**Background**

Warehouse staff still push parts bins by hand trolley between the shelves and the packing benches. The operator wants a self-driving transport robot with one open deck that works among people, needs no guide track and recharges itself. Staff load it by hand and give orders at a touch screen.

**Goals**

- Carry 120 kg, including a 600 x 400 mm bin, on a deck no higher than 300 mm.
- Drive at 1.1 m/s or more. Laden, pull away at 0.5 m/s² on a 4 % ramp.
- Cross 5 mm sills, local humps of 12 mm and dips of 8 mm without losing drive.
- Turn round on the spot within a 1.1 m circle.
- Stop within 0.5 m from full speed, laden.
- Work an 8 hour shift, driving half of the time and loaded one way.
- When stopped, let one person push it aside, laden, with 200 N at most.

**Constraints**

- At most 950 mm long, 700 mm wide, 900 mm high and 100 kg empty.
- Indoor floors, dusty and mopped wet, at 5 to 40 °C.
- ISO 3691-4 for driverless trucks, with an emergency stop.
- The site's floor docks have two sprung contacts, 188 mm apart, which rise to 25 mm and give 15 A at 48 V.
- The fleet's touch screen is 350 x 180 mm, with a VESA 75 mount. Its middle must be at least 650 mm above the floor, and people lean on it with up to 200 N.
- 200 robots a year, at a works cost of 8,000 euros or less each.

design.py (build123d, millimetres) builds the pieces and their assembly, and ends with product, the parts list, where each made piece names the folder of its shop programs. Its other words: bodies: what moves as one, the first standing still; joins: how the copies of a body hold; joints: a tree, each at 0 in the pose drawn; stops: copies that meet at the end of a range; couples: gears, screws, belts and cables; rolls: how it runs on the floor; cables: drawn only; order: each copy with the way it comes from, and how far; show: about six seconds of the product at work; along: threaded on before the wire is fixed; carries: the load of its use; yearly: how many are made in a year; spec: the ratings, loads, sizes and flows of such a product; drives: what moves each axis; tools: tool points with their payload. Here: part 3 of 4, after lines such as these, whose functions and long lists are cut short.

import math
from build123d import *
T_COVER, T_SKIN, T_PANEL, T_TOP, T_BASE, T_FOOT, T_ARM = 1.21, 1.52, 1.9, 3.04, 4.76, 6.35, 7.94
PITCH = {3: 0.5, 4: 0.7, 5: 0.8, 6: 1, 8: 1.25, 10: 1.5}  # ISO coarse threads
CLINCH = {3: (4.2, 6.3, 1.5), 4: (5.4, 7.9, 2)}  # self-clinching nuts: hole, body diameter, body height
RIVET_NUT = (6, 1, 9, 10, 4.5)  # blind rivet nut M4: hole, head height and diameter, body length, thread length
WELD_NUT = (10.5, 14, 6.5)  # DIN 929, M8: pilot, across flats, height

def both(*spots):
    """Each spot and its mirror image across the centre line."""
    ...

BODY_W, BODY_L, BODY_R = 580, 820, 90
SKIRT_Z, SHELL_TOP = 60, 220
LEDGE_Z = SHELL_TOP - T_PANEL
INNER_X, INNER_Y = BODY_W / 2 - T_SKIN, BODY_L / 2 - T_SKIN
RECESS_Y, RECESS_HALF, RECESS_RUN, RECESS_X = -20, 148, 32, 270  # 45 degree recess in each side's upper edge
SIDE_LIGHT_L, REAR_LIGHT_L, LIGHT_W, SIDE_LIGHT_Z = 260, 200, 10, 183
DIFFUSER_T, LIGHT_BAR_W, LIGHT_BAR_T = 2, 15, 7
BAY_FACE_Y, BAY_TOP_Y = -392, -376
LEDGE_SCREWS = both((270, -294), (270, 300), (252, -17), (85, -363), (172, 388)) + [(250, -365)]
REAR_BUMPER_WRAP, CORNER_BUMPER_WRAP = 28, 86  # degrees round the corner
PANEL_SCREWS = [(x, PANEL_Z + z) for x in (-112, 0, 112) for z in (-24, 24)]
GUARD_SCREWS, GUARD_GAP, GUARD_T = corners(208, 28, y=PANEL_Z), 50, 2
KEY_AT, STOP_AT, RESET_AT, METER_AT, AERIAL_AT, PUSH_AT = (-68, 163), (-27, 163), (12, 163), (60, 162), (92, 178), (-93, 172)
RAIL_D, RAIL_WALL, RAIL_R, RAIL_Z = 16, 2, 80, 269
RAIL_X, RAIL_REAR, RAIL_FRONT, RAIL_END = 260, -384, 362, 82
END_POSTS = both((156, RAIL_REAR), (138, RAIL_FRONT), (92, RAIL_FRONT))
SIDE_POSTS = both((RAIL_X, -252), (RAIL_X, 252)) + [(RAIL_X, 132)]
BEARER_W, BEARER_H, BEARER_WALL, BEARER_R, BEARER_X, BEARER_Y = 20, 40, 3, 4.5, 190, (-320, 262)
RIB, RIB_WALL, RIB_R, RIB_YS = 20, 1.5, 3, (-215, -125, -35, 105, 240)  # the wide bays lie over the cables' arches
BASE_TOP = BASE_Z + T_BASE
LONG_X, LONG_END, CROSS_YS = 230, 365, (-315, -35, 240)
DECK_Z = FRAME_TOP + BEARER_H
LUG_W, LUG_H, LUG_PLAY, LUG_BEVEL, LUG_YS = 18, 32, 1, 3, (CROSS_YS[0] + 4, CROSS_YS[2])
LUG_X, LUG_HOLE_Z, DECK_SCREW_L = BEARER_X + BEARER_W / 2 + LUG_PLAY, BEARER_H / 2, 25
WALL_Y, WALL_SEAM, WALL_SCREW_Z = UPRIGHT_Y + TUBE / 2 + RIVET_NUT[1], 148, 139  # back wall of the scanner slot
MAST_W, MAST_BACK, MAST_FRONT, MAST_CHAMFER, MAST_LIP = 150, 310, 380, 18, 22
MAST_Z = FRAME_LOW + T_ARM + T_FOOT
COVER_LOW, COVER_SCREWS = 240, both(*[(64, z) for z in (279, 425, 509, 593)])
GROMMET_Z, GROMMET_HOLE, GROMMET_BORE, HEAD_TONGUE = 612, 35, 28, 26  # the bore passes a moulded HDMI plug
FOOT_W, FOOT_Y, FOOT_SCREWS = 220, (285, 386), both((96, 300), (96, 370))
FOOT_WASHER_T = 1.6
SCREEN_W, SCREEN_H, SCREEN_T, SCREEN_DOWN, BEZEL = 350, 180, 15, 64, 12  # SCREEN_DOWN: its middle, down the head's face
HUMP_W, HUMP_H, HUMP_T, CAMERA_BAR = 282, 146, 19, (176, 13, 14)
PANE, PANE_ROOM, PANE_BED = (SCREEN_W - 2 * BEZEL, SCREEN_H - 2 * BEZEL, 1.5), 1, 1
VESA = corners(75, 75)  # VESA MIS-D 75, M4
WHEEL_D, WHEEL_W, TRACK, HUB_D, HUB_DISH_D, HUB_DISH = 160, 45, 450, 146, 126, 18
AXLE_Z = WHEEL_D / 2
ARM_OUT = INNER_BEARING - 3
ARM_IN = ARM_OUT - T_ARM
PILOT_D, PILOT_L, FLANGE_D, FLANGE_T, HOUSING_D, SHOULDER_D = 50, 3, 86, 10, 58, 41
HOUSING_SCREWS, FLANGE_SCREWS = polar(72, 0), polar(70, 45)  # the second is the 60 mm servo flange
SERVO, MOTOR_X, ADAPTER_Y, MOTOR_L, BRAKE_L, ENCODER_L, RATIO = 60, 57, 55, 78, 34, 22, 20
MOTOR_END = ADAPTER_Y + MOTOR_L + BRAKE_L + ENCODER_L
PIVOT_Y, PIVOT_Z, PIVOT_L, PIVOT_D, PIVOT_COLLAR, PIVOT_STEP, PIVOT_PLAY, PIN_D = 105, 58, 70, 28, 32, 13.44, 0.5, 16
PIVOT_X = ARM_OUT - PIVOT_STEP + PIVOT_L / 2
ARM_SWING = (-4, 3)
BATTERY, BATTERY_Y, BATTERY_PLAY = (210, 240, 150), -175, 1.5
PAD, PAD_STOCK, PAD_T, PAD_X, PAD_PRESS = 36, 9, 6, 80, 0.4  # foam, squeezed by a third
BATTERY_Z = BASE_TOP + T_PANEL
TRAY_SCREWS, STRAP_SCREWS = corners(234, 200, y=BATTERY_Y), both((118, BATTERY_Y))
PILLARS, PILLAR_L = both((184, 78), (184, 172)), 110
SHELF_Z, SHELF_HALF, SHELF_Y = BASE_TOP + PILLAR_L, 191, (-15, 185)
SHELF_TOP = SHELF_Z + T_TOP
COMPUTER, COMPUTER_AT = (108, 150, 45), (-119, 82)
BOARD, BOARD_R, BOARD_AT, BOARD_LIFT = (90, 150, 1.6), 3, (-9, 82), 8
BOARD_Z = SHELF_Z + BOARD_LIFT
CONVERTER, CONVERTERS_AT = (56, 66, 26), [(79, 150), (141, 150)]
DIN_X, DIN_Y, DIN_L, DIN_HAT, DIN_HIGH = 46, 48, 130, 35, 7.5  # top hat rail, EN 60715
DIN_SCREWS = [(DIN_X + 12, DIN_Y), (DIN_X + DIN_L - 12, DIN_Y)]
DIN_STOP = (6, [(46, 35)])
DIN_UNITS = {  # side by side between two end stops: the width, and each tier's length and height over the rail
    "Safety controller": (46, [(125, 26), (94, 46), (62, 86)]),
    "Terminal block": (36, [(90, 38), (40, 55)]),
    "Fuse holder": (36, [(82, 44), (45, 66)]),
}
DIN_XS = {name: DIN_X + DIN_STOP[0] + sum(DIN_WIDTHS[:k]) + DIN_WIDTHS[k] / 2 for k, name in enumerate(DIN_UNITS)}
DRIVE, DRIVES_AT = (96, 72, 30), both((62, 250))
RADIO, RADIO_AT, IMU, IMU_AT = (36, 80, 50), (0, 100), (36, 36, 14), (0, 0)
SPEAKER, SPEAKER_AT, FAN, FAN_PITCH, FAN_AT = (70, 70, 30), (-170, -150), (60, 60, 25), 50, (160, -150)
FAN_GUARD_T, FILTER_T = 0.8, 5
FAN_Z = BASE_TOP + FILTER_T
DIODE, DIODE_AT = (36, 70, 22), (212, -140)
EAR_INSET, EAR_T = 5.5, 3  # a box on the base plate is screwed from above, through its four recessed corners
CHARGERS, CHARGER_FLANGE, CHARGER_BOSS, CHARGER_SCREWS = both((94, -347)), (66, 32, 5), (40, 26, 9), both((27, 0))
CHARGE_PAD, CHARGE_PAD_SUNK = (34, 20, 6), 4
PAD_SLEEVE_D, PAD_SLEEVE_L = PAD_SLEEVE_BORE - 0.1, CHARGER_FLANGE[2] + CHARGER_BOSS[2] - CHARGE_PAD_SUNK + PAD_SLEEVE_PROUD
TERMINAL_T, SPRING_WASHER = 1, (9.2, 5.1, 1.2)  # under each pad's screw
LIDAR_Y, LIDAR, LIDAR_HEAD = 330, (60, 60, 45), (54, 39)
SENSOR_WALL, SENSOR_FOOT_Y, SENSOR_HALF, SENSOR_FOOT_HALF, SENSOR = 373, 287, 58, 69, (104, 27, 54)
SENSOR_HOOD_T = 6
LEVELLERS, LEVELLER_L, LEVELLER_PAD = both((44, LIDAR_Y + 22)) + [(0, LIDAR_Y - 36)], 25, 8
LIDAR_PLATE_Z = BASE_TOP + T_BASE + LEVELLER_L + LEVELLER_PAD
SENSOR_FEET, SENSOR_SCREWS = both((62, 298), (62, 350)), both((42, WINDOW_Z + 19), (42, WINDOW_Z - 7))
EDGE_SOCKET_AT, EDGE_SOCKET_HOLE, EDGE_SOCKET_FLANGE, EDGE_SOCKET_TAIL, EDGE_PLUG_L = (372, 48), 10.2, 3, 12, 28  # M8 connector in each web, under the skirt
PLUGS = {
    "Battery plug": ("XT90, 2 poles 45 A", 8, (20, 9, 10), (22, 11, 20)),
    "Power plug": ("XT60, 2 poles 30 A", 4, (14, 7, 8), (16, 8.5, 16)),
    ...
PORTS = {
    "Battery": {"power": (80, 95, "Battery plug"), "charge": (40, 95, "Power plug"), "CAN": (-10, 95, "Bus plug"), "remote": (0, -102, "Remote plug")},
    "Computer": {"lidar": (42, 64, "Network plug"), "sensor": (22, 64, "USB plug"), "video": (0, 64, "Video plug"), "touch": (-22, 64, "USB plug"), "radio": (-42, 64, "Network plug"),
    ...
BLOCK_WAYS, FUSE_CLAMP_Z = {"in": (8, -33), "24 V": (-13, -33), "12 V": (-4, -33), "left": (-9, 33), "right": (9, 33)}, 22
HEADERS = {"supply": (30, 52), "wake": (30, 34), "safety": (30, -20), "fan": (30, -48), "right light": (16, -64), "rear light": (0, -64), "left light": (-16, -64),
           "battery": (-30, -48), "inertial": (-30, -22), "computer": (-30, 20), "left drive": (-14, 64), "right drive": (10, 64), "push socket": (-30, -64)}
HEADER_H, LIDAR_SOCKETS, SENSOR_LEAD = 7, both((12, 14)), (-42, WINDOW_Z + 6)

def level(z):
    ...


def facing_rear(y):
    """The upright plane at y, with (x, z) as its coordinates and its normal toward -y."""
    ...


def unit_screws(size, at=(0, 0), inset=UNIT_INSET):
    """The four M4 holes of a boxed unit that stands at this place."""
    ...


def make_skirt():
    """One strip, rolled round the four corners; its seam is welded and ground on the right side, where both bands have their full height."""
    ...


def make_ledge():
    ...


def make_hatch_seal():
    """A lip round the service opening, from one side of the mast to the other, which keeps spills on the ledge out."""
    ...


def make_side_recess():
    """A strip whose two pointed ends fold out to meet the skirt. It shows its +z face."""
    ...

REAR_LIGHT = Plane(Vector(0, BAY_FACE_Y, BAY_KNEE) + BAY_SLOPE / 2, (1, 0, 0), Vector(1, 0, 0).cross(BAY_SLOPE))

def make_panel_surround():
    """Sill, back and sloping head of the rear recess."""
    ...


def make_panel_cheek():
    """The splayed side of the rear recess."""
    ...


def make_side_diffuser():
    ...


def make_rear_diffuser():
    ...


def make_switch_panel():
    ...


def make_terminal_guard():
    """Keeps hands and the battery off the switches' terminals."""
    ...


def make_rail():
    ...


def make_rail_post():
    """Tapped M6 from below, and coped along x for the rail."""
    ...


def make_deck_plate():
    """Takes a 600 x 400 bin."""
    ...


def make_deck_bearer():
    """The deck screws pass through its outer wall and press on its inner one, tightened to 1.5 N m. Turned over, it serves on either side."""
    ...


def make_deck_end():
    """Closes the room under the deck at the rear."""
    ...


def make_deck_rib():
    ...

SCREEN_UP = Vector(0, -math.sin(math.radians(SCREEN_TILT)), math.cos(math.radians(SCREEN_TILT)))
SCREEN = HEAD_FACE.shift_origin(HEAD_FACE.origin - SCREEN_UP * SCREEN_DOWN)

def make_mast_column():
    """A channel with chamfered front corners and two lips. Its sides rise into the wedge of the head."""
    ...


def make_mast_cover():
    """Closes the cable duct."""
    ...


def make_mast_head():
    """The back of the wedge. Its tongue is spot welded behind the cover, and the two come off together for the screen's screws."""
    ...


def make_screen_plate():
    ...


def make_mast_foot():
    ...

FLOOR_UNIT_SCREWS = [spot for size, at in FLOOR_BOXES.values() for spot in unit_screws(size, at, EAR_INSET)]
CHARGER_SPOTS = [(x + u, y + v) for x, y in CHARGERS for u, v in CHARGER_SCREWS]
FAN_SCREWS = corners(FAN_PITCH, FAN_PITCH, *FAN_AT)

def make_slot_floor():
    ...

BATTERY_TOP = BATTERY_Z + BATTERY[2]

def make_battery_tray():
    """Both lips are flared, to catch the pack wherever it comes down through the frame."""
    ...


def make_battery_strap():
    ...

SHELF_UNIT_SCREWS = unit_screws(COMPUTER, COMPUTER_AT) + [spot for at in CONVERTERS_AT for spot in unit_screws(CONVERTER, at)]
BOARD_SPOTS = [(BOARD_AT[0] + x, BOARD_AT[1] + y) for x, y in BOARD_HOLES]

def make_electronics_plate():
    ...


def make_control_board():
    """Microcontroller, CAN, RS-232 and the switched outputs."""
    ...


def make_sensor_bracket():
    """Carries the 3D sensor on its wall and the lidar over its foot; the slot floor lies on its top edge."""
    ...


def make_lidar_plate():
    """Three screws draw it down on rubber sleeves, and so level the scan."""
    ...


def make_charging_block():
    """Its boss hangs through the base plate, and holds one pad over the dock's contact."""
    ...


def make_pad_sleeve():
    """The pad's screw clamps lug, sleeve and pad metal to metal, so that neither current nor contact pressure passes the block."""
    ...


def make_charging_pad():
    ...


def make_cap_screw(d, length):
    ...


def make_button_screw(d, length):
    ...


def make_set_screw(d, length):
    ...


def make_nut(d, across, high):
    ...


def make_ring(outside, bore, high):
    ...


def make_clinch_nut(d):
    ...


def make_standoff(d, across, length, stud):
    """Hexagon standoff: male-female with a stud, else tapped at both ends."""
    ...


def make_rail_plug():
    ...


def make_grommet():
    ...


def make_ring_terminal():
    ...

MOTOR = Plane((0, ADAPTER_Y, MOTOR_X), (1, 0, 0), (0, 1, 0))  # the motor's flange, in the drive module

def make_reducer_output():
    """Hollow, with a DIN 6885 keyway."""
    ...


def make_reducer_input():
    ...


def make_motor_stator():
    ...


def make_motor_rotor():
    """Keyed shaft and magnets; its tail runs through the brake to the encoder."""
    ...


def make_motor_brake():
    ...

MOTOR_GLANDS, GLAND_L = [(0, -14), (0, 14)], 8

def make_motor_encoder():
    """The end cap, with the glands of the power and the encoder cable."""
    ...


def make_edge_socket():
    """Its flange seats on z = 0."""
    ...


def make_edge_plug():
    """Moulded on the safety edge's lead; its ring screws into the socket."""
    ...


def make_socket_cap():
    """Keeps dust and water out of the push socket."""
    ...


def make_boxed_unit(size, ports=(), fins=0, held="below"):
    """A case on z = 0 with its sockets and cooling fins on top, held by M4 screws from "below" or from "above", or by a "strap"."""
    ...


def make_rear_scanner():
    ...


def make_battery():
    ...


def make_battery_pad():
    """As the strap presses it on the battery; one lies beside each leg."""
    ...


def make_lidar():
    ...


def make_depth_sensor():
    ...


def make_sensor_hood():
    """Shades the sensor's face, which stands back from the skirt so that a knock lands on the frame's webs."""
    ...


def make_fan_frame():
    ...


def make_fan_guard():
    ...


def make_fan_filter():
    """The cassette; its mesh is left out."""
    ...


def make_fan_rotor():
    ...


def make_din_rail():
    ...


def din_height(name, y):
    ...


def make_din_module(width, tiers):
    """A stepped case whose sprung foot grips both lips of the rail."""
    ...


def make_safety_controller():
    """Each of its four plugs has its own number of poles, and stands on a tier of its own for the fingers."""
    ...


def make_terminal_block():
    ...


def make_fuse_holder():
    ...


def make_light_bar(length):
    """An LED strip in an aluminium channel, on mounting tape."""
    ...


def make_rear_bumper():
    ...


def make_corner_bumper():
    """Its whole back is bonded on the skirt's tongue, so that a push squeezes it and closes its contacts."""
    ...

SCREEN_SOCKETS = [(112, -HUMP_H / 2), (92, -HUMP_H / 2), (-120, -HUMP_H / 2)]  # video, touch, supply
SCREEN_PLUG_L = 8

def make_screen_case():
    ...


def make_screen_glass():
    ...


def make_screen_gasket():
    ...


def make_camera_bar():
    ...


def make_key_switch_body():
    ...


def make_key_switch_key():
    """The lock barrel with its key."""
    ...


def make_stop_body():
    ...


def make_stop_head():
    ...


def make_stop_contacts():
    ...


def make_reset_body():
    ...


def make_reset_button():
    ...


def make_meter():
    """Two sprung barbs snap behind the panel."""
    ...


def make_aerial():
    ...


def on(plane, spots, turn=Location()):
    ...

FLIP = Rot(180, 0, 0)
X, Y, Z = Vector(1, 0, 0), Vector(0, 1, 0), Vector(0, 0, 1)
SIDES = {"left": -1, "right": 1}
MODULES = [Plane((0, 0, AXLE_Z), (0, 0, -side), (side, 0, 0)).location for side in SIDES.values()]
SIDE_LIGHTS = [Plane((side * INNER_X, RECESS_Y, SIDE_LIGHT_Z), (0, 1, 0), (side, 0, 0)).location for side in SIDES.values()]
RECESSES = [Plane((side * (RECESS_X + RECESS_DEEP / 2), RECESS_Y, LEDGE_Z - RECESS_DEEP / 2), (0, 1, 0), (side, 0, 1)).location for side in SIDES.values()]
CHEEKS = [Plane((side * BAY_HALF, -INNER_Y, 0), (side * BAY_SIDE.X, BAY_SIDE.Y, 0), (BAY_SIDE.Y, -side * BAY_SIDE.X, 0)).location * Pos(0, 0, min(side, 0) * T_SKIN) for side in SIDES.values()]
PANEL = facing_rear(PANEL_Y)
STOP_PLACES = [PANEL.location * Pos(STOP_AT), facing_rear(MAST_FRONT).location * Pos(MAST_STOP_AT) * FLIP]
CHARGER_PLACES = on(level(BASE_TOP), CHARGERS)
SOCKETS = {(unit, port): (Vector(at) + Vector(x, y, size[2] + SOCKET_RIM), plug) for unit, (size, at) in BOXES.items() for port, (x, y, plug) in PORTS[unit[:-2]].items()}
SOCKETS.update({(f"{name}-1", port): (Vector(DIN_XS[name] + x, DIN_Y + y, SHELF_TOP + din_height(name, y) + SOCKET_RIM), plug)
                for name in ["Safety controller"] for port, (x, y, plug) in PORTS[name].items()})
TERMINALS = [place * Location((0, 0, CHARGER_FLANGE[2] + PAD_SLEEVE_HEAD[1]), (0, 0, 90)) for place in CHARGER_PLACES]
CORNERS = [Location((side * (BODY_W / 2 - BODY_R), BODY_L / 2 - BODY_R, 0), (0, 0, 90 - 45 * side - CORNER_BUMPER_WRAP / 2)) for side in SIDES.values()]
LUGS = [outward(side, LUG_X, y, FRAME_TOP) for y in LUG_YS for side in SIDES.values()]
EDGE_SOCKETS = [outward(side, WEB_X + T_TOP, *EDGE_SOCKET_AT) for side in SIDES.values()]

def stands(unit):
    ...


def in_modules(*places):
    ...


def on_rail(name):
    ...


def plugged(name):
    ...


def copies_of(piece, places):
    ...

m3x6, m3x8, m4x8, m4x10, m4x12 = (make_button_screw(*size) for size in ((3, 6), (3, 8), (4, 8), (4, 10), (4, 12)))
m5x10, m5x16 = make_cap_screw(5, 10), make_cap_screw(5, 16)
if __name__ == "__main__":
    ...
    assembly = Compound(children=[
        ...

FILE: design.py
        *copies_of(make_reducer_output(), MODULES),  # Reducer output
        *copies_of(make_reducer_input(), in_modules(MOTOR.location)),  # Reducer input
        *copies_of(make_cap_screw(5, 25), in_modules(*on(level(ARM_OUT + FLANGE_T), FLANGE_SCREWS))),  # Reducer screw
        *copies_of(make_motor_stator(), in_modules(MOTOR.location)),  # Motor stator
        *copies_of(make_motor_rotor(), in_modules(MOTOR.location)),  # Motor rotor
        *copies_of(make_motor_brake(), in_modules(MOTOR.offset(MOTOR_L).location)),  # Motor brake
        *copies_of(make_motor_encoder(), in_modules(MOTOR.offset(MOTOR_L + BRAKE_L).location)),  # Motor encoder
        *copies_of(m5x16, in_modules(*on(MOTOR.offset(7), FLANGE_SCREWS))),  # Motor screw

        make_battery_tray(),  # Battery tray-1
        *copies_of(make_cap_screw(5, 8), on(level(BATTERY_Z), TRAY_SCREWS)),  # Tray screw
        stands("Battery-1") * make_battery(),  # Battery-1
        *copies_of(make_battery_pad(), on(level(BATTERY_TOP - PAD_PRESS), both((PAD_X, BATTERY_Y)))),  # Battery pad
        make_battery_strap(),  # Battery strap-1
        *copies_of(m5x10, on(level(BATTERY_Z + T_PANEL), STRAP_SCREWS)),  # Strap screw
        *copies_of(make_charging_block(), CHARGER_PLACES),  # Charging block
        *copies_of(make_charging_pad(), [place * Pos(0, 0, CHARGER_FLANGE[2] - PAD_SLEEVE_L - CHARGE_PAD[2]) for place in CHARGER_PLACES]),  # Charging pad
        *copies_of(make_pad_sleeve(), [place * Pos(0, 0, CHARGER_FLANGE[2]) for place in CHARGER_PLACES]),  # Pad sleeve
        *copies_of(make_ring_terminal(), TERMINALS),  # Ring terminal
        *copies_of(make_ring(*SPRING_WASHER), [place * Pos(0, 0, TERMINAL_T) for place in TERMINALS]),  # Pad washer
        *copies_of(make_cap_screw(5, 20), [place * Pos(0, 0, TERMINAL_T + SPRING_WASHER[2]) for place in TERMINALS]),  # Pad screw
        *copies_of(make_cap_screw(4, 10), on(level(BASE_TOP + CHARGER_FLANGE[2]), CHARGER_SPOTS)),  # Charging block screw
        *copies_of(make_boxed_unit(DRIVE, PORTS["Servo drive"], 7, "above"), [stands("Servo drive-1"), stands("Servo drive-2")]),  # Servo drive
        stands("Radio-1") * make_boxed_unit(RADIO, PORTS["Radio"], held="above"),  # Radio-1
        stands("Inertial sensor-1") * make_boxed_unit(IMU, PORTS["Inertial sensor"], held="above"),  # Inertial sensor-1
        stands("Loudspeaker-1") * make_boxed_unit(SPEAKER, PORTS["Loudspeaker"], held="above"),  # Loudspeaker-1
        stands("Charge diode-1") * make_boxed_unit(DIODE, PORTS["Charge diode"], held="above"),  # Charge diode-1
        stands("Rear scanner-1") * make_rear_scanner(),  # Rear scanner-1
        *copies_of(m4x8, on(level(BASE_TOP + EAR_T), FLOOR_UNIT_SCREWS)),  # Unit screw
        Pos(*FAN_AT, BASE_TOP) * make_fan_filter(),  # Fan filter-1
        Pos(*FAN_AT, FAN_Z) * make_fan_frame(),  # Fan frame-1
        Pos(*FAN_AT, FAN_Z) * make_fan_rotor(),  # Fan rotor-1
        Pos(*FAN_AT, FAN_Z + FAN[2]) * make_fan_guard(),  # Fan guard-1
        *copies_of(make_cap_screw(4, 35), on(level(FAN_Z + FAN[2] + FAN_GUARD_T), FAN_SCREWS)),  # Fan screw
        *copies_of(make_standoff(5, 10, PILLAR_L, 6), on(level(BASE_TOP), PILLARS)),  # Pillar
        make_electronics_plate(),  # Electronics plate-1
        *copies_of(m5x10, on(level(SHELF_TOP), PILLARS)),  # Pillar screw
        stands("Computer-1") * make_boxed_unit(COMPUTER, PORTS["Computer"], 13),  # Computer-1
        stands("Converter 24 V-1") * make_boxed_unit(CONVERTER, PORTS["Converter 24 V"], 6),  # Converter 24 V-1
        stands("Converter 12 V-1") * make_boxed_unit(CONVERTER, PORTS["Converter 12 V"], 6),  # Converter 12 V-1
        *copies_of(m4x8, on(level(SHELF_Z), SHELF_UNIT_SCREWS, FLIP)),  # Shelf screw
        *copies_of(make_ring(CLINCH[3][0], 3, BOARD_LIFT), on(level(SHELF_Z), BOARD_SPOTS)),  # Board standoff
        Pos(*BOARD_AT, BOARD_Z) * make_control_board(),  # Control board-1
        *copies_of(m3x6, on(level(BOARD_Z + BOARD[2]), BOARD_SPOTS)),  # Board screw
        *copies_of(make_clinch_nut(4), on(level(SHELF_Z), DIN_SCREWS, FLIP)),  # DIN rail nut
        Pos(DIN_X, DIN_Y, SHELF_TOP) * make_din_rail(),  # DIN rail-1
        *copies_of(m4x8, on(level(SHELF_TOP + 1), DIN_SCREWS)),  # DIN rail screw
        on_rail("Safety controller") * make_safety_controller(),  # Safety controller-1
        on_rail("Terminal block") * make_terminal_block(),  # Terminal block-1
        on_rail("Fuse holder") * make_fuse_holder(),  # Fuse holder-1
        *copies_of(make_din_module(*DIN_STOP), on(level(SHELF_TOP), [(DIN_X + x, DIN_Y) for x in (DIN_STOP[0] / 2, DIN_L - DIN_STOP[0] / 2)])),  # End stop
        *copies_of(make_edge_socket(), EDGE_SOCKETS),  # Edge socket
        *copies_of(make_nut(10, 12, 2.5), [place * Pos(0, 0, -T_TOP) * FLIP for place in EDGE_SOCKETS]),  # Edge socket nut
        *copies_of(make_edge_plug(), [place * Pos(0, 0, EDGE_SOCKET_FLANGE) for place in EDGE_SOCKETS]),  # Edge plug
        *plugged("Battery plug"),  # Battery plug
        *plugged("Power plug"),  # Power plug
        *plugged("Converter plug"),  # Converter plug
        *plugged("Motor plug"),  # Motor plug
        *plugged("Outlet plug"),  # Outlet plug
        *plugged("Supply plug"),  # Supply plug
        *plugged("Torque-off plug"),  # Torque-off plug
        *plugged("Encoder plug"),  # Encoder plug
        *plugged("Remote plug"),  # Remote plug
        *plugged("Bus plug"),  # Bus plug
        *plugged("Enable plug"),  # Enable plug
        *plugged("Panel plug"),  # Panel plug
        *plugged("Scanner plug"),  # Scanner plug
        *plugged("Input plug"),  # Input plug
        *plugged("Drive plug"),  # Drive plug
        *plugged("Network plug"),  # Network plug
        *plugged("USB plug"),  # USB plug
        *plugged("Video plug"),  # Video plug
        *plugged("Serial plug"),  # Serial plug
        *plugged("Barrel plug"),  # Barrel plug
        *plugged("Audio plug"),  # Audio plug
        *plugged("Aerial plug"),  # Aerial plug

        make_sensor_bracket(),  # Sensor bracket-1
        *copies_of(m4x10, on(level(BASE_TOP + T_BASE), SENSOR_FEET)),  # Sensor bracket screw
        make_depth_sensor(),  # Depth sensor-1
        make_sensor_hood(),  # Sensor hood-1
        *copies_of(m4x10, on(facing_rear(SENSOR_WALL - T_BASE), SENSOR_SCREWS)),  # Depth sensor screw
        *copies_of(make_standoff(4, 7, LEVELLER_L, 6), on(level(BASE_TOP + T_BASE), LEVELLERS)),  # Levelling post
        *copies_of(make_ring(8, 4.3, LEVELLER_PAD), on(level(LIDAR_PLATE_Z - LEVELLER_PAD), LEVELLERS)),  # Levelling sleeve
        make_lidar_plate(),  # Lidar plate-1
        *copies_of(make_cap_screw(4, 20), on(level(LIDAR_PLATE_Z + T_BASE), LEVELLERS)),  # Levelling screw
        Pos(0, LIDAR_Y, LIDAR_PLATE_Z + T_BASE) * make_lidar(),  # Lidar-1
        *copies_of(m4x10, on(level(LIDAR_PLATE_Z), unit_screws(LIDAR, (0, LIDAR_Y)), FLIP)),  # Lidar screw
        make_slot_floor(),  # Slot floor-1
        *copies_of(m4x12, on(facing_rear(WALL_Y + T_SKIN), both((LONG_X, WALL_SCREW_Z)), FLIP)),  # Slot floor screw

        make_mast_foot(),  # Mast foot-1
        make_mast_column(),  # Mast column-1
        SCREEN.location * make_screen_plate(),  # Screen plate-1
        *copies_of(make_ring(16, 8.4, FOOT_WASHER_T), on(level(MAST_Z), FOOT_SCREWS)),  # Mast washer
        *copies_of(make_cap_screw(8, 16), on(level(MAST_Z + FOOT_WASHER_T), FOOT_SCREWS)),  # Mast screw
        *copies_of(make_clinch_nut(4), on(facing_rear(MAST_BACK + T_COVER + T_PANEL), COVER_SCREWS, FLIP)),  # Mast nut
        facing_rear(MAST_FRONT).location * Pos(0, GROMMET_Z) * FLIP * make_grommet(),  # Grommet-1
        make_mast_cover(),  # Mast cover-1
        make_mast_head(),  # Mast head-1
        *copies_of(m4x8, on(facing_rear(MAST_BACK), COVER_SCREWS)),  # Cover screw
        SCREEN.location * make_screen_case(),  # Screen case-1
        SCREEN.offset(HUMP_T + SCREEN_T - PANE[2]).location * make_screen_gasket(),  # Screen gasket-1
        SCREEN.offset(HUMP_T + SCREEN_T).location * make_screen_glass(),  # Screen glass-1
        SCREEN.location * Pos(0, SCREEN_H / 2, HUMP_T + SCREEN_T) * make_camera_bar(),  # Camera bar-1
        *copies_of(m4x10, on(SCREEN.offset(-T_TOP), VESA, FLIP)),  # Screen screw

        make_skirt(),  # Skirt-1
        make_ledge(),  # Ledge-1
        make_hatch_seal(),  # Hatch seal-1
        *copies_of(make_side_recess(), RECESSES),  # Side recess
        make_panel_surround(),  # Panel surround-1
        *copies_of(make_panel_cheek(), CHEEKS),  # Panel cheek
        *copies_of(make_clinch_nut(3), on(facing_rear(BAY_FACE_Y + T_SKIN), PANEL_SCREWS, FLIP)),  # Panel nut
        *copies_of(m4x8, on(level(SHELL_TOP), LEDGE_SCREWS)),  # Ledge screw
        *copies_of(make_light_bar(SIDE_LIGHT_L), SIDE_LIGHTS),  # Side light
        *copies_of(make_side_diffuser(), SIDE_LIGHTS),  # Side diffuser
        REAR_LIGHT.offset(-T_SKIN).location * make_light_bar(REAR_LIGHT_L),  # Rear light-1
        REAR_LIGHT.offset(-T_SKIN).location * make_rear_diffuser(),  # Rear diffuser-1
        make_rear_bumper(),  # Rear bumper-1
        *copies_of(make_corner_bumper(), CORNERS),  # Corner bumper

        make_rail(),  # Rail-1
        *copies_of(make_rail_post(), on(level(SHELL_TOP), END_POSTS) + on(level(SHELL_TOP), SIDE_POSTS, Rot(0, 0, 90))),  # Rail post
        *copies_of(make_button_screw(6, 12), on(level(LEDGE_Z), END_POSTS + SIDE_POSTS, FLIP)),  # Post screw
        *copies_of(make_rail_plug(), [Plane((side * RAIL_END, RAIL_FRONT, RAIL_Z), z_dir=(-side, 0, 0)).location for side in SIDES.values()]),  # Rail plug

        make_switch_panel(),  # Switch panel-1
        *copies_of(m3x6, on(PANEL, PANEL_SCREWS)),  # Panel screw
        PANEL.location * Pos(KEY_AT) * make_key_switch_body(),  # Key switch body-1
        PANEL.location * Pos(KEY_AT) * Rot(0, 0, 35) * make_key_switch_key(),  # Key switch key-1
        PANEL.location * Pos(*KEY_AT, -T_PANEL - 5) * make_ring(28, 22, 5),  # Key switch nut-1
        *copies_of(make_stop_body(), STOP_PLACES),  # Stop button body
        *copies_of(make_stop_head(), STOP_PLACES),  # Stop button head
        *copies_of(make_ring(20, 16, 4), [place * Pos(0, 0, -T_PANEL - 4) for place in STOP_PLACES]),  # Stop button nut
        *copies_of(make_stop_contacts(), STOP_PLACES),  # Stop button contacts
        PANEL.location * Pos(RESET_AT) * make_reset_body(),  # Reset button body-1
        PANEL.location * Pos(RESET_AT) * make_reset_button(),  # Reset button lens-1
        PANEL.location * Pos(*RESET_AT, -T_PANEL - 3) * make_nut(16, 19, 3),  # Reset button nut-1
        PANEL.location * Pos(METER_AT) * make_meter(),  # Battery meter-1
        PANEL.location * Pos(AERIAL_AT) * make_aerial(),  # Aerial-1
        PANEL.location * Pos(*AERIAL_AT, -T_PANEL - 2) * make_nut(6, 8, 2),  # Aerial nut-1
        PANEL.location * Pos(PUSH_AT) * make_edge_socket(),  # Push socket-1
        PANEL.location * Pos(*PUSH_AT, -T_PANEL) * FLIP * make_nut(10, 12, 2.5),  # Push socket nut-1
        PANEL.location * Pos(*PUSH_AT, EDGE_SOCKET_FLANGE) * make_socket_cap(),  # Push socket cap-1
        *copies_of(make_standoff(3, 5.5, GUARD_GAP, 0), on(facing_rear(BAY_FACE_Y + GUARD_GAP), GUARD_SCREWS)),  # Guard standoff
        make_terminal_guard(),  # Terminal guard-1
        *copies_of(m3x8, on(PANEL, GUARD_SCREWS) + on(facing_rear(BAY_FACE_Y + GUARD_GAP + GUARD_T), GUARD_SCREWS, FLIP)),  # Guard screw

        make_deck_plate(),  # Deck plate-1
        *copies_of(make_deck_bearer(), [facing_rear(BEARER_Y[1]).location * Location((side * BEARER_X, DECK_Z - BEARER_H / 2), 90 - 90 * side) for side in SIDES.values()]),  # Deck bearer
        Plane.YZ.location * Pos(BEARER_Y[0] + BEARER_W / 2, DECK_Z - BEARER_H / 2, BEARER_W / 2 - BEARER_X) * make_deck_end(),  # Deck end-1
        *copies_of(make_deck_rib(), on(Plane.YZ.offset(BEARER_W / 2 - BEARER_X), [(y, DECK_Z - RIB / 2) for y in RIB_YS])),  # Deck rib
        *copies_of(make_set_screw(6, DECK_SCREW_L), [place * Pos(0, LUG_HOLE_Z, DECK_SCREW_L - LUG_PLAY - BEARER_W + BEARER_WALL) for place in LUGS]),  # Deck screw
    ])


# ---------------------------------------------------------------- wiring

BEND = 3.1  # least bend radius, in cable diameters
POWER, MOTOR_LEAD, SIGNAL, DATA, PLAIN = "red rubber", "orange rubber", "grey rubber", "blue rubber", "black rubber"


def plug(unit, port, across=0):
    """Where the lead leaves this port's plug or gland."""
    at, name = SOCKETS[unit if unit[-2] == "-" else f"{unit}-1", port]
    return at + Vector(across, 0, PLUGS[name][3][-1] if name else 0)


def block_way(name):
    x, y = BLOCK_WAYS[name]
    return Vector(DIN_XS["Terminal block"] + x, DIN_Y + y, SHELF_TOP + din_height("Terminal block", y))


def fuse_clamp(end):
    _, ((length, _), _) = DIN_UNITS["Fuse holder"]
    return Vector(DIN_XS["Fuse holder"], DIN_Y + end * length / 2, SHELF_TOP + DIN_HIGH + FUSE_CLAMP_Z)


def header(name):
    return Vector(BOARD_AT) + Vector(*HEADERS[name], BOARD_Z + BOARD[2] + HEADER_H)


def behind(place, depth):
    """The terminals of one of the panel's controls."""
    return PANEL.from_local_coords((*place, -depth))


def way(start, moves, end):
    """The corners of a run. A move "z230" goes to that z; a bare "z" goes to the end's; "xy" goes to both at once."""
    points = [start]
    for move in moves.split():
        axes = move.rstrip("-0123456789")
        points.append(Vector(*[(float(move[1:]) if move != axes else there) if axis in axes else here for axis, here, there in zip("xyz", points[-1], end)]))
    return points


def cable(d, finish, points, body="chassis"):
    """A cable along these corners, each of which is rounded; its start is fast to the body."""
    ways = [(b - a).normalized() for a, b in zip(points, points[1:])]
    through = [(points[0], ways[0])]
    for corner, before, after in zip(points[1:], ways, ways[1:]):
        back = BEND * d * math.tan(math.radians(before.get_angle(after)) / 2)
        through += [(corner - before * back, before), (corner + after * back, after)]
    through.append((points[-1], ways[-1]))
    return {"d": d, "finish": finish, "through": [[body if k == 0 else "chassis", list(at), list(heading)] for k, (at, heading) in enumerate(through)]}


def lead(d, finish, start, end, moves):
    return cable(d, finish, way(start, moves, end))


def wires(count, start, end, moves):
    """Single wires, side by side."""
    points = way(start, moves, end)
    shifts = [Vector(1, 0, 1), *[Vector(1, 1, 1)] * (len(points) - 2), Vector(1, 1, 0)]
    return [cable(2, finish, [corner + shift * by for corner, shift in zip(points, shifts)]) for by, finish in zip(range(1 - count, count, 2), (PLAIN, POWER, DATA))]


def motor_lead(k, name, side, d, finish, port, offset):
    """From a gland of the motor, in an arch that takes up the arm's swing, to its drive."""
    start, end = Vector(side * MOTOR_X + offset, MOTOR_END + GLAND_L, AXLE_Z), plug(f"Servo drive-{k}", port)
    crest = Vector(end.X, end.Y - 42, AXLE_Z + 26)
    return cable(d, finish, [start, start + Y * 14, crest, Vector(end.X, end.Y, crest.Z), end], f"{name} arm")


def screen_lead(d, start, moves, socket_at, offset):
    """Up the mast, out through the grommet, and in a hanging loop to the screen's lower edge."""
    through, end = Vector(offset[0], MAST_LANE - 2 * offset[1], GROMMET_Z + offset[1]), SCREEN.from_local_coords((socket_at[0], socket_at[1] - SCREEN_PLUG_L, HUMP_T / 2))
    foot, out = Vector(2 * offset[0], MAST_LANE), Vector(through.X, MAST_FRONT + 26 + 2 * offset[1], through.Z)
    return cable(d, PLAIN, way(start, moves, foot) + [through, out, end - SCREEN_UP * (0.5 * abs(socket_at[0]) - 20), end])


MAST_LANE = 352
SIDE_LIGHT_LEADS = [Vector(side * (INNER_X - LIGHT_BAR_T), RECESS_Y + SIDE_LIGHT_L / 2 - 5, SIDE_LIGHT_Z) for side in SIDES.values()]
REAR_LIGHT_LEAD = REAR_LIGHT.from_local_coords((-REAR_LIGHT_L / 2 - 5, 0, -T_SKIN - LIGHT_BAR_T / 2))
FAN_LEAD = Vector(FAN_AT[0], FAN_AT[1] + FAN[1] / 2, FAN_Z + 15)
EDGE_ENDS = [(corner * Rot(0, 0, turn) * Pos(BODY_R + 2, 0, EDGE_SOCKET_AT[1])).position for corner, turn in zip(CORNERS, (0, CORNER_BUMPER_WRAP))]
EDGE_PLUGS, EDGE_LEADS = ([(place * Pos(0, 0, z)).position for place in EDGE_SOCKETS] for z in (EDGE_SOCKET_FLANGE + EDGE_PLUG_L, -EDGE_SOCKET_TAIL))
LIDAR_LEADS = [Vector(x, LIDAR_Y - LIDAR[1] / 2 - 6, LIDAR_PLATE_Z + T_BASE + z) for x, z in LIDAR_SOCKETS]
PAD_LEADS = [(place * Pos(20.5, 0, 3.3)).position for place in TERMINALS]

# The charging pads, reset button and meter have single wires; every other cable holds both poles.
# The leads from the rear pass two saddles beside the battery, and the screen's one in the mast. Not drawn are the ties that bundle them and the plugs on the board's
#   headers, simplified. Shell and switch panel part from the chassis at plugs: the lights at the board, the controls at battery, safety controller, radio and board, all
#   under the deck, and the corner edges at their M8 sockets under the skirt.
# 48 V, 30 A: battery (20 Ah, 40 A) - fuse switch - terminal block, 2 x 4 mm2. Its fused ways feed both drives and both converters. The key switch works the pack's
#   remote input: the pack precharges the drives' capacitors, and only then closes its output. The meter hangs on the same plug.
# 48 V drives, 25 A peak: terminal block - each servo drive (10 A, 20 A peak), 2 x 2.5 mm2. Each drive feeds its motor (5 A, 15 A peak) and its 24 V brake by the
#   orange cable, and reads its encoder by the grey one. It has CAN and 24 V from the control board; a lead from the safety controller brings both channels of its
#   safe torque off and the brake's 24 V, and takes the encoder's signal back.
# 48 V charging, 15 A: pads - charge diode - the pack's charging port. The diode keeps the pads dead and needs no supply, so the dock charges a flat pack, key on or off.
# 24 V, 4 A: its converter, and the push socket when the pack is flat, each through a diode on the board - control board (2 A). The board feeds the safety controller and the inertial sensor (5 V), switches the fan and three lights,
#   talks to the battery by CAN and to the computer by RS-232, and enables the 12 V converter. The safety controller feeds lidar, rear scanner and brakes.
# 12 V, 8 A: its converter - computer (2.5 A, and 1.2 A for what it feeds) and screen (1 A). The computer feeds the 3D sensor (USB), radio (its PoE port) and loudspeaker (its amplifier).
# Emergency stop: both stop buttons (2 NC each) and each four-wire corner edge have pulse-tested inputs of their own on the safety controller. Any of them takes the torque
#   off both drives and closes the spring brakes, until the lit button resets it.
# Protective stop: the controller picks the fields of lidar and rear scanner by the wheels' speeds, and holds reversing to 0.3 m/s. When a field is entered the drives
#   ramp down at 2.5 m/s2; torque goes off and the brakes close 0.6 s later. The robot goes on by itself 2 s after the field is clear.
CABLES = [
    lead(8, POWER, plug("Battery", "power"), fuse_clamp(-1), "z233 x z y"),
    lead(8, POWER, fuse_clamp(1), block_way("in"), "y115 z228 xy z"),
    lead(7, POWER, block_way("right"), plug("Servo drive-2", "power"), "z216 x171 y207 x z114 y z"),
    lead(7, POWER, block_way("left"), plug("Servo drive-1", "power"), "z219 y201 z120 y x z"),
    lead(6, POWER, plug("Charge diode", "out"), plug("Battery", "charge"), "z189 x z228 y z"),
    lead(4, POWER, PAD_LEADS[1], plug("Charge diode", "in", 2.5), "y-309 z110 y-336 x156 y x z"),
    lead(4, PLAIN, PAD_LEADS[0], plug("Charge diode", "in", -2.5), "y-306 x99 z117 y-339 x156 y-189 x z72 y z"),
    lead(4, POWER, block_way("24 V"), plug("Converter 24 V", "in"), "z216 y93 x66 y x z"),
    lead(4, POWER, block_way("12 V"), plug("Converter 12 V", "in"), "z222 y x z"),
    lead(4, POWER, plug("Converter 24 V", "out"), header("supply"), "z197 xy z"),
    lead(4, POWER, plug("Converter 12 V", "out"), plug("Computer", "supply"), "z228 y93 x y z"),
    lead(5, SIGNAL, plug("Safety controller", "drives", 7), plug("Servo drive-2", "safety"), "z210 y189 z120 y x z"),
    lead(5, SIGNAL, plug("Safety controller", "drives", -7), plug("Servo drive-1", "safety"), "z210 y189 z111 x y z"),
    *wires(3, behind(RESET_AT, 26), plug("Safety controller", "panel"), "y-348 x146 z127 y-222 z168 y-18 x132 z222 x y z"),
    lead(4, SIGNAL, behind(STOP_AT, 28), plug("Safety controller", "panel", -7), "y-333 x117 z118 x144 y-216 x117 z160 x150 y-18 x z228 y z"),
    lead(3, SIGNAL, behind(KEY_AT, 45) + X * 2, plug("Safety controller", "panel", 7), "y-300 z111 x144 y-213 z160 y-24 x y-51 z228 y z"),
    lead(4, SIGNAL, plug("Rear scanner", "safety"), plug("Safety controller", "scanners", 5), "z126 y-369 x156 y-186 z160 y x108 z207 x z"),
    lead(4, SIGNAL, header("safety"), plug("Safety controller", "inputs"), "z242 xy z"),
    lead(4, SIGNAL, LIDAR_LEADS[1], plug("Safety controller", "scanners", -5), "y210 z153 x42 y z207 x z"),
    lead(3, PLAIN, EDGE_LEADS[0], plug("Safety controller", "inputs", -8), "x-63 z123 y207 z195 y z225 x z"),
    lead(3, PLAIN, EDGE_LEADS[1], plug("Safety controller", "inputs", 8), "x96 z123 x117 y201 z y z234 x z"),
    lead(3, SIGNAL, (STOP_PLACES[1] * Pos(0, 0, -28)).position, plug("Safety controller", "inputs", 13), "y336 x16 z223 y258 x y z"),
    screen_lead(5, plug("Computer", "video"), "z231 y255 x y", SCREEN_SOCKETS[0], (-3.4, 2)),
    screen_lead(4, plug("Computer", "touch"), "z231 x y", SCREEN_SOCKETS[1], (0, -3.8)),
    screen_lead(4, plug("Converter 12 V", "screen"), "z228 x y", SCREEN_SOCKETS[2], (3.6, 2.2)),
    lead(3, SIGNAL, behind(KEY_AT, 45) - X * 2, plug("Battery", "remote", -3), "y-300 z207 x y z"),
    *wires(2, behind(METER_AT, 20), plug("Battery", "remote", 2), "y-363 z144 y-300 z189 y z204 x z"),
    lead(3, PLAIN, behind(AERIAL_AT, 10), plug("Radio", "aerial"), "y-300 z135 x144 y-228 z184 y-24 x z138 y z"),
    lead(3, SIGNAL, header("wake"), plug("Converter 12 V", "enable"), "z187 xy z"),
    lead(4, SIGNAL, header("right drive"), plug("Servo drive-2", "CAN"), "z174 y210 x51 z114 y x z"),
    lead(4, SIGNAL, header("left drive"), plug("Servo drive-1", "CAN"), "z174 y189 z117 x y z"),
    lead(5, DATA, LIDAR_LEADS[0], plug("Computer", "lidar"), "y210 z228 x y z"),
    lead(4, DATA, Vector(SENSOR_LEAD[0], SENSOR_WALL, SENSOR_LEAD[1]), plug("Computer", "sensor"), "y294 x-93 y210 x-123 z228 x y z"),
    lead(4, DATA, plug("Radio", "net"), plug("Computer", "radio"), "z135 x y189 z225 y z"),
    lead(4, DATA, header("computer"), plug("Computer", "board"), "z213 y z240 x z"),
    lead(3, SIGNAL, header("battery"), plug("Battery", "CAN"), "z x z219 y z"),
    lead(3, SIGNAL, header("inertial"), plug("Inertial sensor", "bus"), "z195 y-21 z135 y x z"),
    lead(3, PLAIN, plug("Loudspeaker", "audio"), plug("Computer", "audio"), "z222 x-138 y x z"),
    lead(3, PLAIN, FAN_LEAD, header("fan"), "y-48 z87 x z171 y z"),
    lead(3, PLAIN, SIDE_LIGHT_LEADS[0], header("left light"), "x-255 y-27 x y z"),
    lead(3, PLAIN, SIDE_LIGHT_LEADS[1], header("right light"), "x222 y138 x y z"),
    lead(3, PLAIN, REAR_LIGHT_LEAD, header("rear light"), "x-132 z186 y-297 x-111 y-30 x y z"),
    lead(3, POWER, behind(PUSH_AT, EDGE_SOCKET_TAIL), header("push socket"), "y-362 x-132 y-297 x-111 y-12 x y z"),
    *[lead(3, PLAIN, end, at, f"x{side * 189} y x") for side, end, at in zip(SIDES.values(), EDGE_ENDS, EDGE_PLUGS)],
    *[motor_lead(k, name, side, *kind) for k, (name, side) in enumerate(SIDES.items(), 1) for kind in ((6, MOTOR_LEAD, "motor", MOTOR_GLANDS[0][1]), (5, SIGNAL, "encoder", MOTOR_GLANDS[1][1]))],
]


# ---------------------------------------------------------------- product


def every(piece, count, first=1):
    return [f"{piece}-{k}" for k in range(first, first + count)]


def threads(d, spots, start, end, male=False, pitch=None):
    return [{"male": male, "d": d, "pitch": pitch or PITCH[d], "from": [*spot, start], "to": [*spot, end]} for spot in spots]


def made(material, finish, *names):
    return {name: {"folder": name.lower().replace(" ", "_"), "material": material, "finish": finish} for name in names}


def standard(size, *names, finish="zinc steel"):
    return {name: {"bought": size, "finish": finish} for name in names}


def bought(name, material, finish, grams, tapped=None, **more):
    return {"bought": name, "material": material, "finish": finish, "grams": grams, **({"threads": tapped} if tapped else {}), **more}


def boxed(name, size, finish, grams):
    return bought(name, "aluminium", finish, grams, threads(4, unit_screws(size), 0, 8))


def spacer(d, length, stud, grams):
    foot = threads(d, CENTRE, 0, -stud, male=True) if stud else threads(d, CENTRE, 0, 2.5 * d)
    name = f"male-female hexagon standoff M{d} x {length} + {stud}" if stud else f"hexagon standoff M{d} x {length}"
    return bought(name, "zinc steel", "zinc steel", grams, foot + threads(d, CENTRE, length, length - 2.5 * d))


CENTRE = [(0, 0)]
WHITE, DARK, BLACK = "#e6e9ee paint", "blackened steel", "black plastic"
CASTER = "swivel caster 75 x 30 polyurethane, 100 high, top plate 77 x 67, 100 kg"
REDUCER = "right-angle planetary gearbox 60 mm, 20:1, hollow keyed output 14, lip seal, 40 N m"
SERVO_MOTOR = "brushless servo motor 48 V 200 W, 3000 rpm, 0.64 N m, 60 mm flange, with 24 V brake 1.3 N m and 2500-line encoder"
MONITOR = "touch screen 15 inch 12 V 12 W with camera bar and leads, VESA 75"
KEY_SWITCH = "key switch 22 mm with metal bezel, three positions, off-run-push, 2 NO"
EDGE_SOCKET = "circular panel socket M8 A, 4 pins, front mount, with lead, 30 V, 3 A"
PUSH_SOCKET = "circular panel socket M8 A, 4 pins, front mount, with lead and screw cap, 30 V, 3 A"
STOP = "emergency stop button 16 mm, 27 mm head, twist release, 2 NC"
RESET = "stainless push button 16 mm with red 24 V lens, momentary, 3 A"
AERIAL = "stub aerial 2.4 and 5 GHz, bulkhead M6"
COOLING = "axial fan 60 x 60 x 25, 24 V 2 W, 38 m3/h"

PIECES = {
    **made("steel DC01", WHITE, "Skirt", "Ledge", "Side recess", "Panel surround", "Panel cheek", "Switch panel", "Mast column", "Mast cover", "Mast head", "Slot roof", "Slot floor", "Wheel guard"),
    **made("mild steel S235", WHITE, "Rail", "Rail post", "Deck plate", "Deck bearer", "Deck end", "Deck rib", "Screen plate", "Mast foot"),
    **made("mild steel S235", WHITE, "Base plate", "Caster seat", "Pivot cheek", "Frame web", "Upright", "Long member", "Cross member", "Top plate", "Mast bracket", "Deck lug"),
    **made("mild steel S235", "zinc steel", "Swing arm", "Caster pad", "Pivot tube", "End washer", "Sensor bracket"),
    **made("steel DC01", "zinc steel", "Battery tray", "Battery strap"),
    **made("steel C45", DARK, "Axle", "Pivot pin"),
    **made("free-cutting steel 11SMnPb30", DARK, "Axle spacer", "Bearing spacer"),
    **made("aluminium 6061-T6", "aluminium", "Bearing housing", "Wheel hub", "Lidar plate"),
    **made("aluminium 5052-H32", "aluminium", "Electronics plate"),
    **made("TPU", "black rubber", "Wheel tread"),
    **made("acrylic", "#c4ffd8 plastic", "Side diffuser", "Rear diffuser"),
    **made("acrylic", "clear", "Terminal guard"),
    **made("phenolic laminate", "#3a2a20 plastic", "Charging block"),
    **made("copper", "nickel", "Charging pad"),
    **made("brass C360", "nickel", "Pad sleeve"),
    **made("FR4", "green plastic", "Control board"),
    **made("mild steel S235", WHITE, "Corner stay"),
    **standard("ISO7380 M3x6", "Board screw"),
    **standard("ISO7380 M3x6", "Panel screw", finish=DARK),
    **standard("ISO7380 M3x8", "Guard screw", finish=DARK),
    **standard("ISO7380 M4x8", "Ledge screw", "Cover screw", finish=DARK),
    **standard("ISO7380 M4x8", "Shelf screw", "DIN rail screw", "Unit screw"),
    **standard("ISO7380 M4x10", "Lidar screw", "Screen screw", "Sensor bracket screw", "Depth sensor screw"),
    **standard("ISO7380 M4x12", "Slot floor screw"),
    **standard("ISO7380 M6x12", "Post screw"),
    **standard(f"ISO4026 M6x{DECK_SCREW_L}", "Deck screw"),
    **standard("ISO4762 M4x10", "Charging block screw"),
    **standard("ISO4762 M4x20", "Levelling screw"),
    **standard("ISO4762 M4x35", "Fan screw"),
    **standard("ISO4762 M5x8", "Tray screw"),
    **standard("ISO4762 M5x10", "Strap screw", "Pillar screw"),
    **standard("ISO4762 M5x16", "Motor screw"),
    **standard("ISO4762 M5x20", "Pad screw"),
    **standard("ISO4762 M5x25", "Reducer screw"),
    **standard("ISO4762 M6x16", "Housing screw"),
    **standard("ISO4762 M8x16", "Mast screw"),
    **standard("ISO4762 M8x20", "Wheel screw"),
    **standard("ISO4017 M8x14", "Caster bolt"),
    **standard("ISO7089 M8", "Mast washer"),
    **standard("CLINCH M3", "Panel nut"),
    **standard("CLINCH M4", "Ledge nut", "Mast nut", "DIN rail nut"),
    **standard(f"STANDOFF M3x{BOARD_LIFT}", "Board standoff"),
    **standard("BEARING 6204", "Bearing outer ring", "Bearing inner ring", finish="steel"),
    "Bearing circlip": bought("bore circlip DIN 472 47 x 1.75, groove 49.5 x 1.85", "spring steel", DARK, 6.5),
    "Pin circlip": bought("shaft circlip DIN 471 16 x 1, groove 15.2 x 1.1", "spring steel", DARK, 0.8),
    "Wheel key": bought("parallel key DIN6885 A 6 x 6 x 20, steel C45", "steel C45", "bright steel", 5.3),
    "Reducer key": bought("parallel key DIN6885 A 5 x 5 x 20, steel C45", "steel C45", "bright steel", 3.7),
    "Lock washer": bought("wedge lock washer pair M8, 8.7 x 13.5 x 2.5", "zinc steel", "zinc steel", 1.5),
    "Pad washer": bought("spring lock washer M5, DIN 127 B, 5.1 x 9.2 x 1.2", "zinc steel", "zinc steel", 0.4),
    "Slot floor nut": bought("blind rivet nut M4, flat head, sheet 0.5-3, steel", "zinc steel", "zinc steel", 1.4, threads(4, CENTRE, RIVET_NUT[4] - RIVET_NUT[3], -RIVET_NUT[3])),
    "Caster nut": bought("hexagon weld nut M8, DIN 929, steel", "steel", WHITE, 6, threads(8, CENTRE, -0.9, WELD_NUT[2])),
    "Limit screw": bought("shoulder screw 12 x 20, M10, ISO 7379, 12.9", "alloy steel 12.9", DARK, 40.2, threads(10, CENTRE, -3, -16, male=True)),
    "Hatch seal": bought("self-adhesive rubber strip 6 x 8, white, 1.9 m long", "rubber", "#e6e9ee plastic", 50),
    "Cable saddle": bought("self-adhesive wire saddle, opening 18 x 32", "pa6", "white plastic", 2),
    "Pivot bush": bought("flanged sintered bush 16 x 22 x 16, flange 28 x 3", "sintered bronze", "bronze", 23.6),
    "Battery pad": bought(f"self-adhesive closed-cell foam pad {PAD} x {PAD} x {PAD_STOCK}, squeezed to {PAD_T}", "foam", "black rubber", 1.5),
    "Levelling sleeve": bought(f"rubber spacer sleeve 8 x 4.3 x 10, squeezed to {LEVELLER_PAD}", "rubber", "black rubber", 1),
    "Grommet": bought("rubber grommet for a 35 mm hole, 35 x 28, 2 mm panel", "rubber", "black rubber", 5.3, flexible=True),
    "Rail plug": bought("tube end plug for tube dia. 16 x 1-2", "polyethylene", BLACK, 1),
    "Pillar": spacer(5, PILLAR_L, 6, 72),
    "Levelling post": spacer(4, LEVELLER_L, 6, 7),
    "Guard standoff": spacer(3, GUARD_GAP, 0, 9),
    "Caster plate": bought(CASTER, "zinc steel", "zinc steel", 153),
    "Caster fork": bought(CASTER, "zinc steel", "zinc steel", 194),
    "Caster wheel": bought(CASTER, "polyurethane", "dark grey plastic", 87),
    "Reducer case": bought(REDUCER, "aluminium", "aluminium", 1150, threads(5, FLANGE_SCREWS, ARM_IN, ARM_IN - 10)
                           + [{"male": False, "d": 5, "pitch": PITCH[5], "from": list(MOTOR.from_local_coords(s)), "to": list(MOTOR.from_local_coords((*s, -10)))} for s in FLANGE_SCREWS]),
    "Reducer output": bought(REDUCER, "steel", "steel", 300),
    "Reducer input": bought(REDUCER, "steel", "steel", 120),
    "Motor stator": bought(SERVO_MOTOR, "aluminium", "black paint", 720),
    "Motor rotor": bought(SERVO_MOTOR, "steel", "steel", 330),
    "Motor brake": bought(SERVO_MOTOR, "steel", "dark grey paint", 400),
    "Motor encoder": bought(SERVO_MOTOR, "pa6", BLACK, 90),
    "Battery": bought("LiFePO4 battery pack 48 V 20 Ah, 40 A, with protection, thermistor, CAN, remote switch input, precharge and a charging port of its own", "steel", "#24508c paint", 10000),
    "Computer": boxed("fanless computer 12 V 30 W, with two Ethernet ports, one of them PoE, USB, HDMI, RS-232 and a 5 W loudspeaker amplifier", COMPUTER, "dark grey paint", 950),
    "Converter 24 V": boxed("DC-DC converter 48 V to 24 V, 100 W", CONVERTER, "aluminium", 190),
    "Converter 12 V": boxed("DC-DC converter 48 V to 12 V, 100 W, with enable", CONVERTER, "aluminium", 190),
    "Servo drive": bought("servo drive 48 V, 10 A, 20 A peak, CANopen, with two-channel safe torque off and encoder output", "aluminium", "black paint", 320),
    "Radio": bought("Wi-Fi client 2.4 and 5 GHz, powered over Ethernet, 3 W", "aluminium", "dark grey paint", 180),
    "Inertial sensor": bought("inertial sensor, 6 axes, 5 V, serial, with lead", "aluminium", "red paint", 30),
    "Loudspeaker": bought("enclosed loudspeaker 8 ohm 5 W, with lead", "aluminium", BLACK, 150),
    "Charge diode": bought("ideal diode module 80 V 30 A, with 20 A fuse and leads", "aluminium", "aluminium", 90),
    "Rear scanner": bought("solid-state safety laser scanner 150 degrees, 1.1 m, 24 V 3 W, two OSSD, switched fields, with lead", "aluminium", BLACK, 170),
    "Lidar": boxed("planar safety lidar 270 degrees, 25 m, 24 V 4 W, Ethernet, two OSSD, switched fields", LIDAR, BLACK, 250),
    "Depth sensor": bought("3D laser sensor 5 V 4 W, USB 3", "aluminium", BLACK, 260,
                           [{"male": False, "d": 4, "pitch": PITCH[4], "from": [x, SENSOR_WALL, z], "to": [x, SENSOR_WALL + 8, z]} for x, z in SENSOR_SCREWS]),
    "Sensor hood": bought(f"self-adhesive black foam frame {SENSOR[0]} x {SENSOR[2]} x {SENSOR_HOOD_T}", "foam", "black rubber", 1),
    "Fan frame": bought(COOLING, "pbt", BLACK, 38),
    "Fan rotor": bought(COOLING, "pbt", "dark grey plastic", 26),
    "Fan filter": bought("dust filter cassette for a 60 mm fan, washable mesh", "abs", BLACK, 6),
    "Fan guard": bought("finger guard for a 60 mm fan, pressed steel", "zinc steel", "zinc steel", 10),
    "DIN rail": bought(f"top hat rail 35 x 7.5, {DIN_L} long", "zinc steel", "zinc steel", 42),
    "Safety controller": bought("configurable safety controller 24 V 3 W, PL e, 20 safe inputs with test pulses and speed monitoring, 4 safe outputs 2 A, DIN rail clip", "pa6", "yellow plastic", 280),
    "Terminal block": bought("distribution terminal block, 2 poles 41 A, four fused ways, push-in clamps, DIN rail clip", "pa6", "grey plastic", 110),
    "Fuse holder": bought("fuse switch, 2 poles, with 30 A 80 V DC fuse, DIN rail clip", "pa6", "white plastic", 110),
    "End stop": bought("end stop for terminals, DIN rail clip", "pa6", "grey plastic", 12),
    **{name: bought(f"cable plug {kind}", "pa6", "dark grey plastic", grams) for name, (kind, grams, *_) in PLUGS.items()},
    "Edge socket": bought(EDGE_SOCKET, "brass", "nickel", 6.3, threads(10, CENTRE, 0, -EDGE_SOCKET_TAIL, True, 0.75) + threads(8, CENTRE, EDGE_SOCKET_FLANGE, EDGE_SOCKET_FLANGE - 7, pitch=1)),
    "Edge socket nut": bought(EDGE_SOCKET, "brass", "nickel", 1, threads(10, CENTRE, 0, 2.5, pitch=0.75)),
    "Edge plug": bought("moulded circular cable plug M8 A, 4 pins, straight, 30 V, 3 A", "pa6", BLACK, 5, threads(8, CENTRE, 0, -6, True, 1)),
    "Push socket": bought(PUSH_SOCKET, "brass", "nickel", 6.3, threads(10, CENTRE, 0, -EDGE_SOCKET_TAIL, True, 0.75) + threads(8, CENTRE, EDGE_SOCKET_FLANGE, EDGE_SOCKET_FLANGE - 7, pitch=1)),
    "Push socket nut": bought(PUSH_SOCKET, "brass", "nickel", 1, threads(10, CENTRE, 0, 2.5, pitch=0.75)),
    "Push socket cap": bought(PUSH_SOCKET, "pa6", BLACK, 0.8, threads(8, CENTRE, 0, -6, True, 1)),
    "Ring terminal": bought("insulated crimp ring lug M5 for 4 mm2 wire", "copper", "yellow plastic", 1.6),
    "Side light": bought("green LED light bar 24 V 2.5 W, 270 long, self-adhesive", "aluminium", "aluminium", 40),
    "Rear light": bought("green LED light bar 24 V 2 W, 210 long, self-adhesive", "aluminium", "aluminium", 32),
    "Rear bumper": bought("rubber rubbing strip 9 high, self-adhesive", "rubber", "black rubber", 90),
    "Corner bumper": bought("contact safety edge 22 high, corner R90, self-adhesive, four-wire, with lead", "rubber", "black rubber", 70),
    "Screen case": bought(MONITOR, "abs", BLACK, 1700, threads(4, VESA, 0, 8)),
    "Screen glass": bought(MONITOR, "glass", "#34363a plastic", 190),
    "Screen gasket": bought(MONITOR, "foam", "black rubber", 1),
    "Camera bar": bought(MONITOR, "abs", BLACK, 50),
    "Key switch body": bought(KEY_SWITCH, "zinc alloy", "chrome", 44, threads(22, CENTRE, -2, -16, True, 1.5)),
    "Key switch key": bought(KEY_SWITCH, "zinc alloy", BLACK, 24),
    "Key switch nut": bought(KEY_SWITCH, "pa6", "grey plastic", 2.5, threads(22, CENTRE, 0, 5, pitch=1.5)),
    "Stop button body": bought(STOP, "pa6", BLACK, 5, threads(16, CENTRE, -0.5, -9.5, True, 1)),
    "Stop button head": bought(STOP, "pa6", "#8e1420 plastic", 6),
    "Stop button nut": bought(STOP, "pa6", "grey plastic", 1.5, threads(16, CENTRE, 0, 4, pitch=1)),
    "Stop button contacts": bought(STOP, "pa6", "grey plastic", 5),
    "Reset button body": bought(RESET, "stainless steel 304", "stainless steel", 14, threads(16, CENTRE, 0, -15, True, 1)),
    "Reset button lens": bought(RESET, "pc", "#ff8fa6 plastic", 1),
    "Reset button nut": bought(RESET, "brass", "nickel", 2.4, threads(16, CENTRE, 0, 3, pitch=1)),
    "Battery meter": bought("panel battery meter 48 V, snap-in, 48 x 24", "abs", BLACK, 20),
    "Aerial": bought(AERIAL, "abs", BLACK, 8, threads(6, CENTRE, 0, -10, True, 0.75)),
    "Aerial nut": bought(AERIAL, "brass", "brass", 0.5, threads(6, CENTRE, 0, 2, pitch=0.75)),
}

BODIES, JOINTS, COUPLES, DRIVES, STOPS, JOINS = {"chassis": []}, [], [], [], [], []


def join(how, piece, *others):
    JOINS.extend([other, piece, how] for other in others)


def hinge(name, parent, at, axis, **more):
    JOINTS.append({"name": name, "type": "hinge", "on": parent, "moves": name, "at": list(at), "axis": list(axis), **more})


def put(*copies, way=Z, travel=60, path=None):
    return {"put": list(copies), **({"path": [list(move) for move in path]} if path else {"from": list(way), "travel": travel})}


def first(*copies):
    return {"put": list(copies)}


def group(name, *steps):
    return {"group": name, "steps": list(steps)}


def drive_module(k, name, side):
    """Lists the bodies, joints and joins of one side's drive, and gives the steps that build it and fit it."""
    one, two, four = (lambda piece: f"{piece}-{k}"), (lambda piece: every(piece, 2, 2 * k - 1)), (lambda piece: every(piece, 4, 4 * k - 3))
    arm, wheel, rotor, out = f"{name} arm", f"{name} wheel", f"{name} rotor", X * side
    outer, inner, spacers, bushes, clips = map(two, ("Bearing outer ring", "Bearing inner ring", "Axle spacer", "Pivot bush", "Pin circlip"))
    motor, reducer = [one(f"Motor {part}") for part in ("stator", "rotor", "brake", "encoder")], [one(f"Reducer {part}") for part in ("case", "output", "input")]
    BODIES[arm] = [*map(one, ("Swing arm", "Pivot tube", "Caster pad", "Limit screw", "Bearing housing", "Bearing spacer", "Bearing circlip", "Reducer case", "Motor stator", "Motor brake", "Motor encoder")),
                   *bushes, *outer, *four("Housing screw"), *four("Reducer screw"), *four("Motor screw"), f"Caster plate-{k + 2}", *every("Caster bolt", 4, 4 * k + 5)]
    BODIES[wheel] = [*map(one, ("Axle", "Reducer key", "Wheel key", "Wheel hub", "Wheel tread", "End washer", "Lock washer", "Wheel screw", "Reducer output")), *inner, *spacers]
    BODIES[rotor] = [one("Motor rotor"), one("Reducer input")]
    # On a level floor the wheel and the caster hold the arm at 0; the wheel rises over a hump (-) and drops into a dip (+).
    hinge(arm, "chassis", (side * PIVOT_X, PIVOT_Y, PIVOT_Z), X, range=list(ARM_SWING))
    hinge(wheel, arm, (side * TRACK / 2, 0, AXLE_Z), X)
    hinge(rotor, arm, (side * MOTOR_X, ADAPTER_Y, AXLE_Z), Y)
    COUPLES.append({"follows": rotor, "drive": wheel, "ratio": side * RATIO, "between": [one("Reducer input"), one("Reducer output")], "unit": True})
    # 0.64 N m (1.9 peak) x 20 x 0.9; 3000 rpm / 20 is 1.26 m/s
    DRIVES.append({"joint": wheel, "by": motor[:2], "rated": 11.5, "peak": 34, "speed": 900, "brake": True})
    STOPS.extend({"joint": arm, "at": at, "between": [one("Limit screw"), one("Frame web")]} for at in ARM_SWING)
    join("weld", one("Swing arm"), one("Pivot tube"), one("Caster pad"))
    join("press", one("Pivot tube"), *bushes)
    join("press", one("Axle"), *inner)
    join("overmould", one("Wheel hub"), one("Wheel tread"))
    join("snap", one("Pivot pin"), *clips)
    join("snap", one("Bearing housing"), one("Bearing circlip"))
    return [
        group(f"{name} bearings", first(one("Bearing housing")), put(outer[0], inner[0], way=out), put(one("Axle"), way=-out, travel=100), put(spacers[0], one("Bearing spacer"), way=out, travel=80),
              put(outer[1], inner[1], way=out), put(one("Bearing circlip"), way=out), put(spacers[1], way=out), put(one("Reducer key"), one("Wheel key"), way=-Z * side, travel=10)),
        group(f"{name} rocker", first(one("Swing arm")), put(one("Pivot tube"), way=out), put(one("Caster pad")), put(bushes[0], way=out), put(bushes[1], way=-out)),
        group(f"{name} gearmotor", first(*reducer), put(*motor, way=Y), put(*four("Motor screw"), way=Y, travel=20)),
        put(f"@{name} rocker", path=[Z * 22, Y * 240, Z * 8, Y * 220]), put(one("Pivot pin"), way=out, travel=160), put(clips[0], way=out, travel=10), put(clips[1], way=-out, travel=10),
        put(one("Limit screw"), way=-out), put(f"@{name} bearings", way=out, travel=170), put(*four("Housing screw"), way=out, travel=120),
        put(f"@{name} gearmotor", path=[out * -32, Y * 12, Z * 200]), put(*four("Reducer screw"), way=out, travel=120),
        group(f"{name} tyre", first(one("Wheel hub")), {"put": [one("Wheel tread")], "in_place": "poured"}),
        put(f"@{name} tyre", way=out, travel=100), put(one("End washer"), way=out), put(one("Lock washer"), way=out), put(one("Wheel screw"), way=out),
    ]
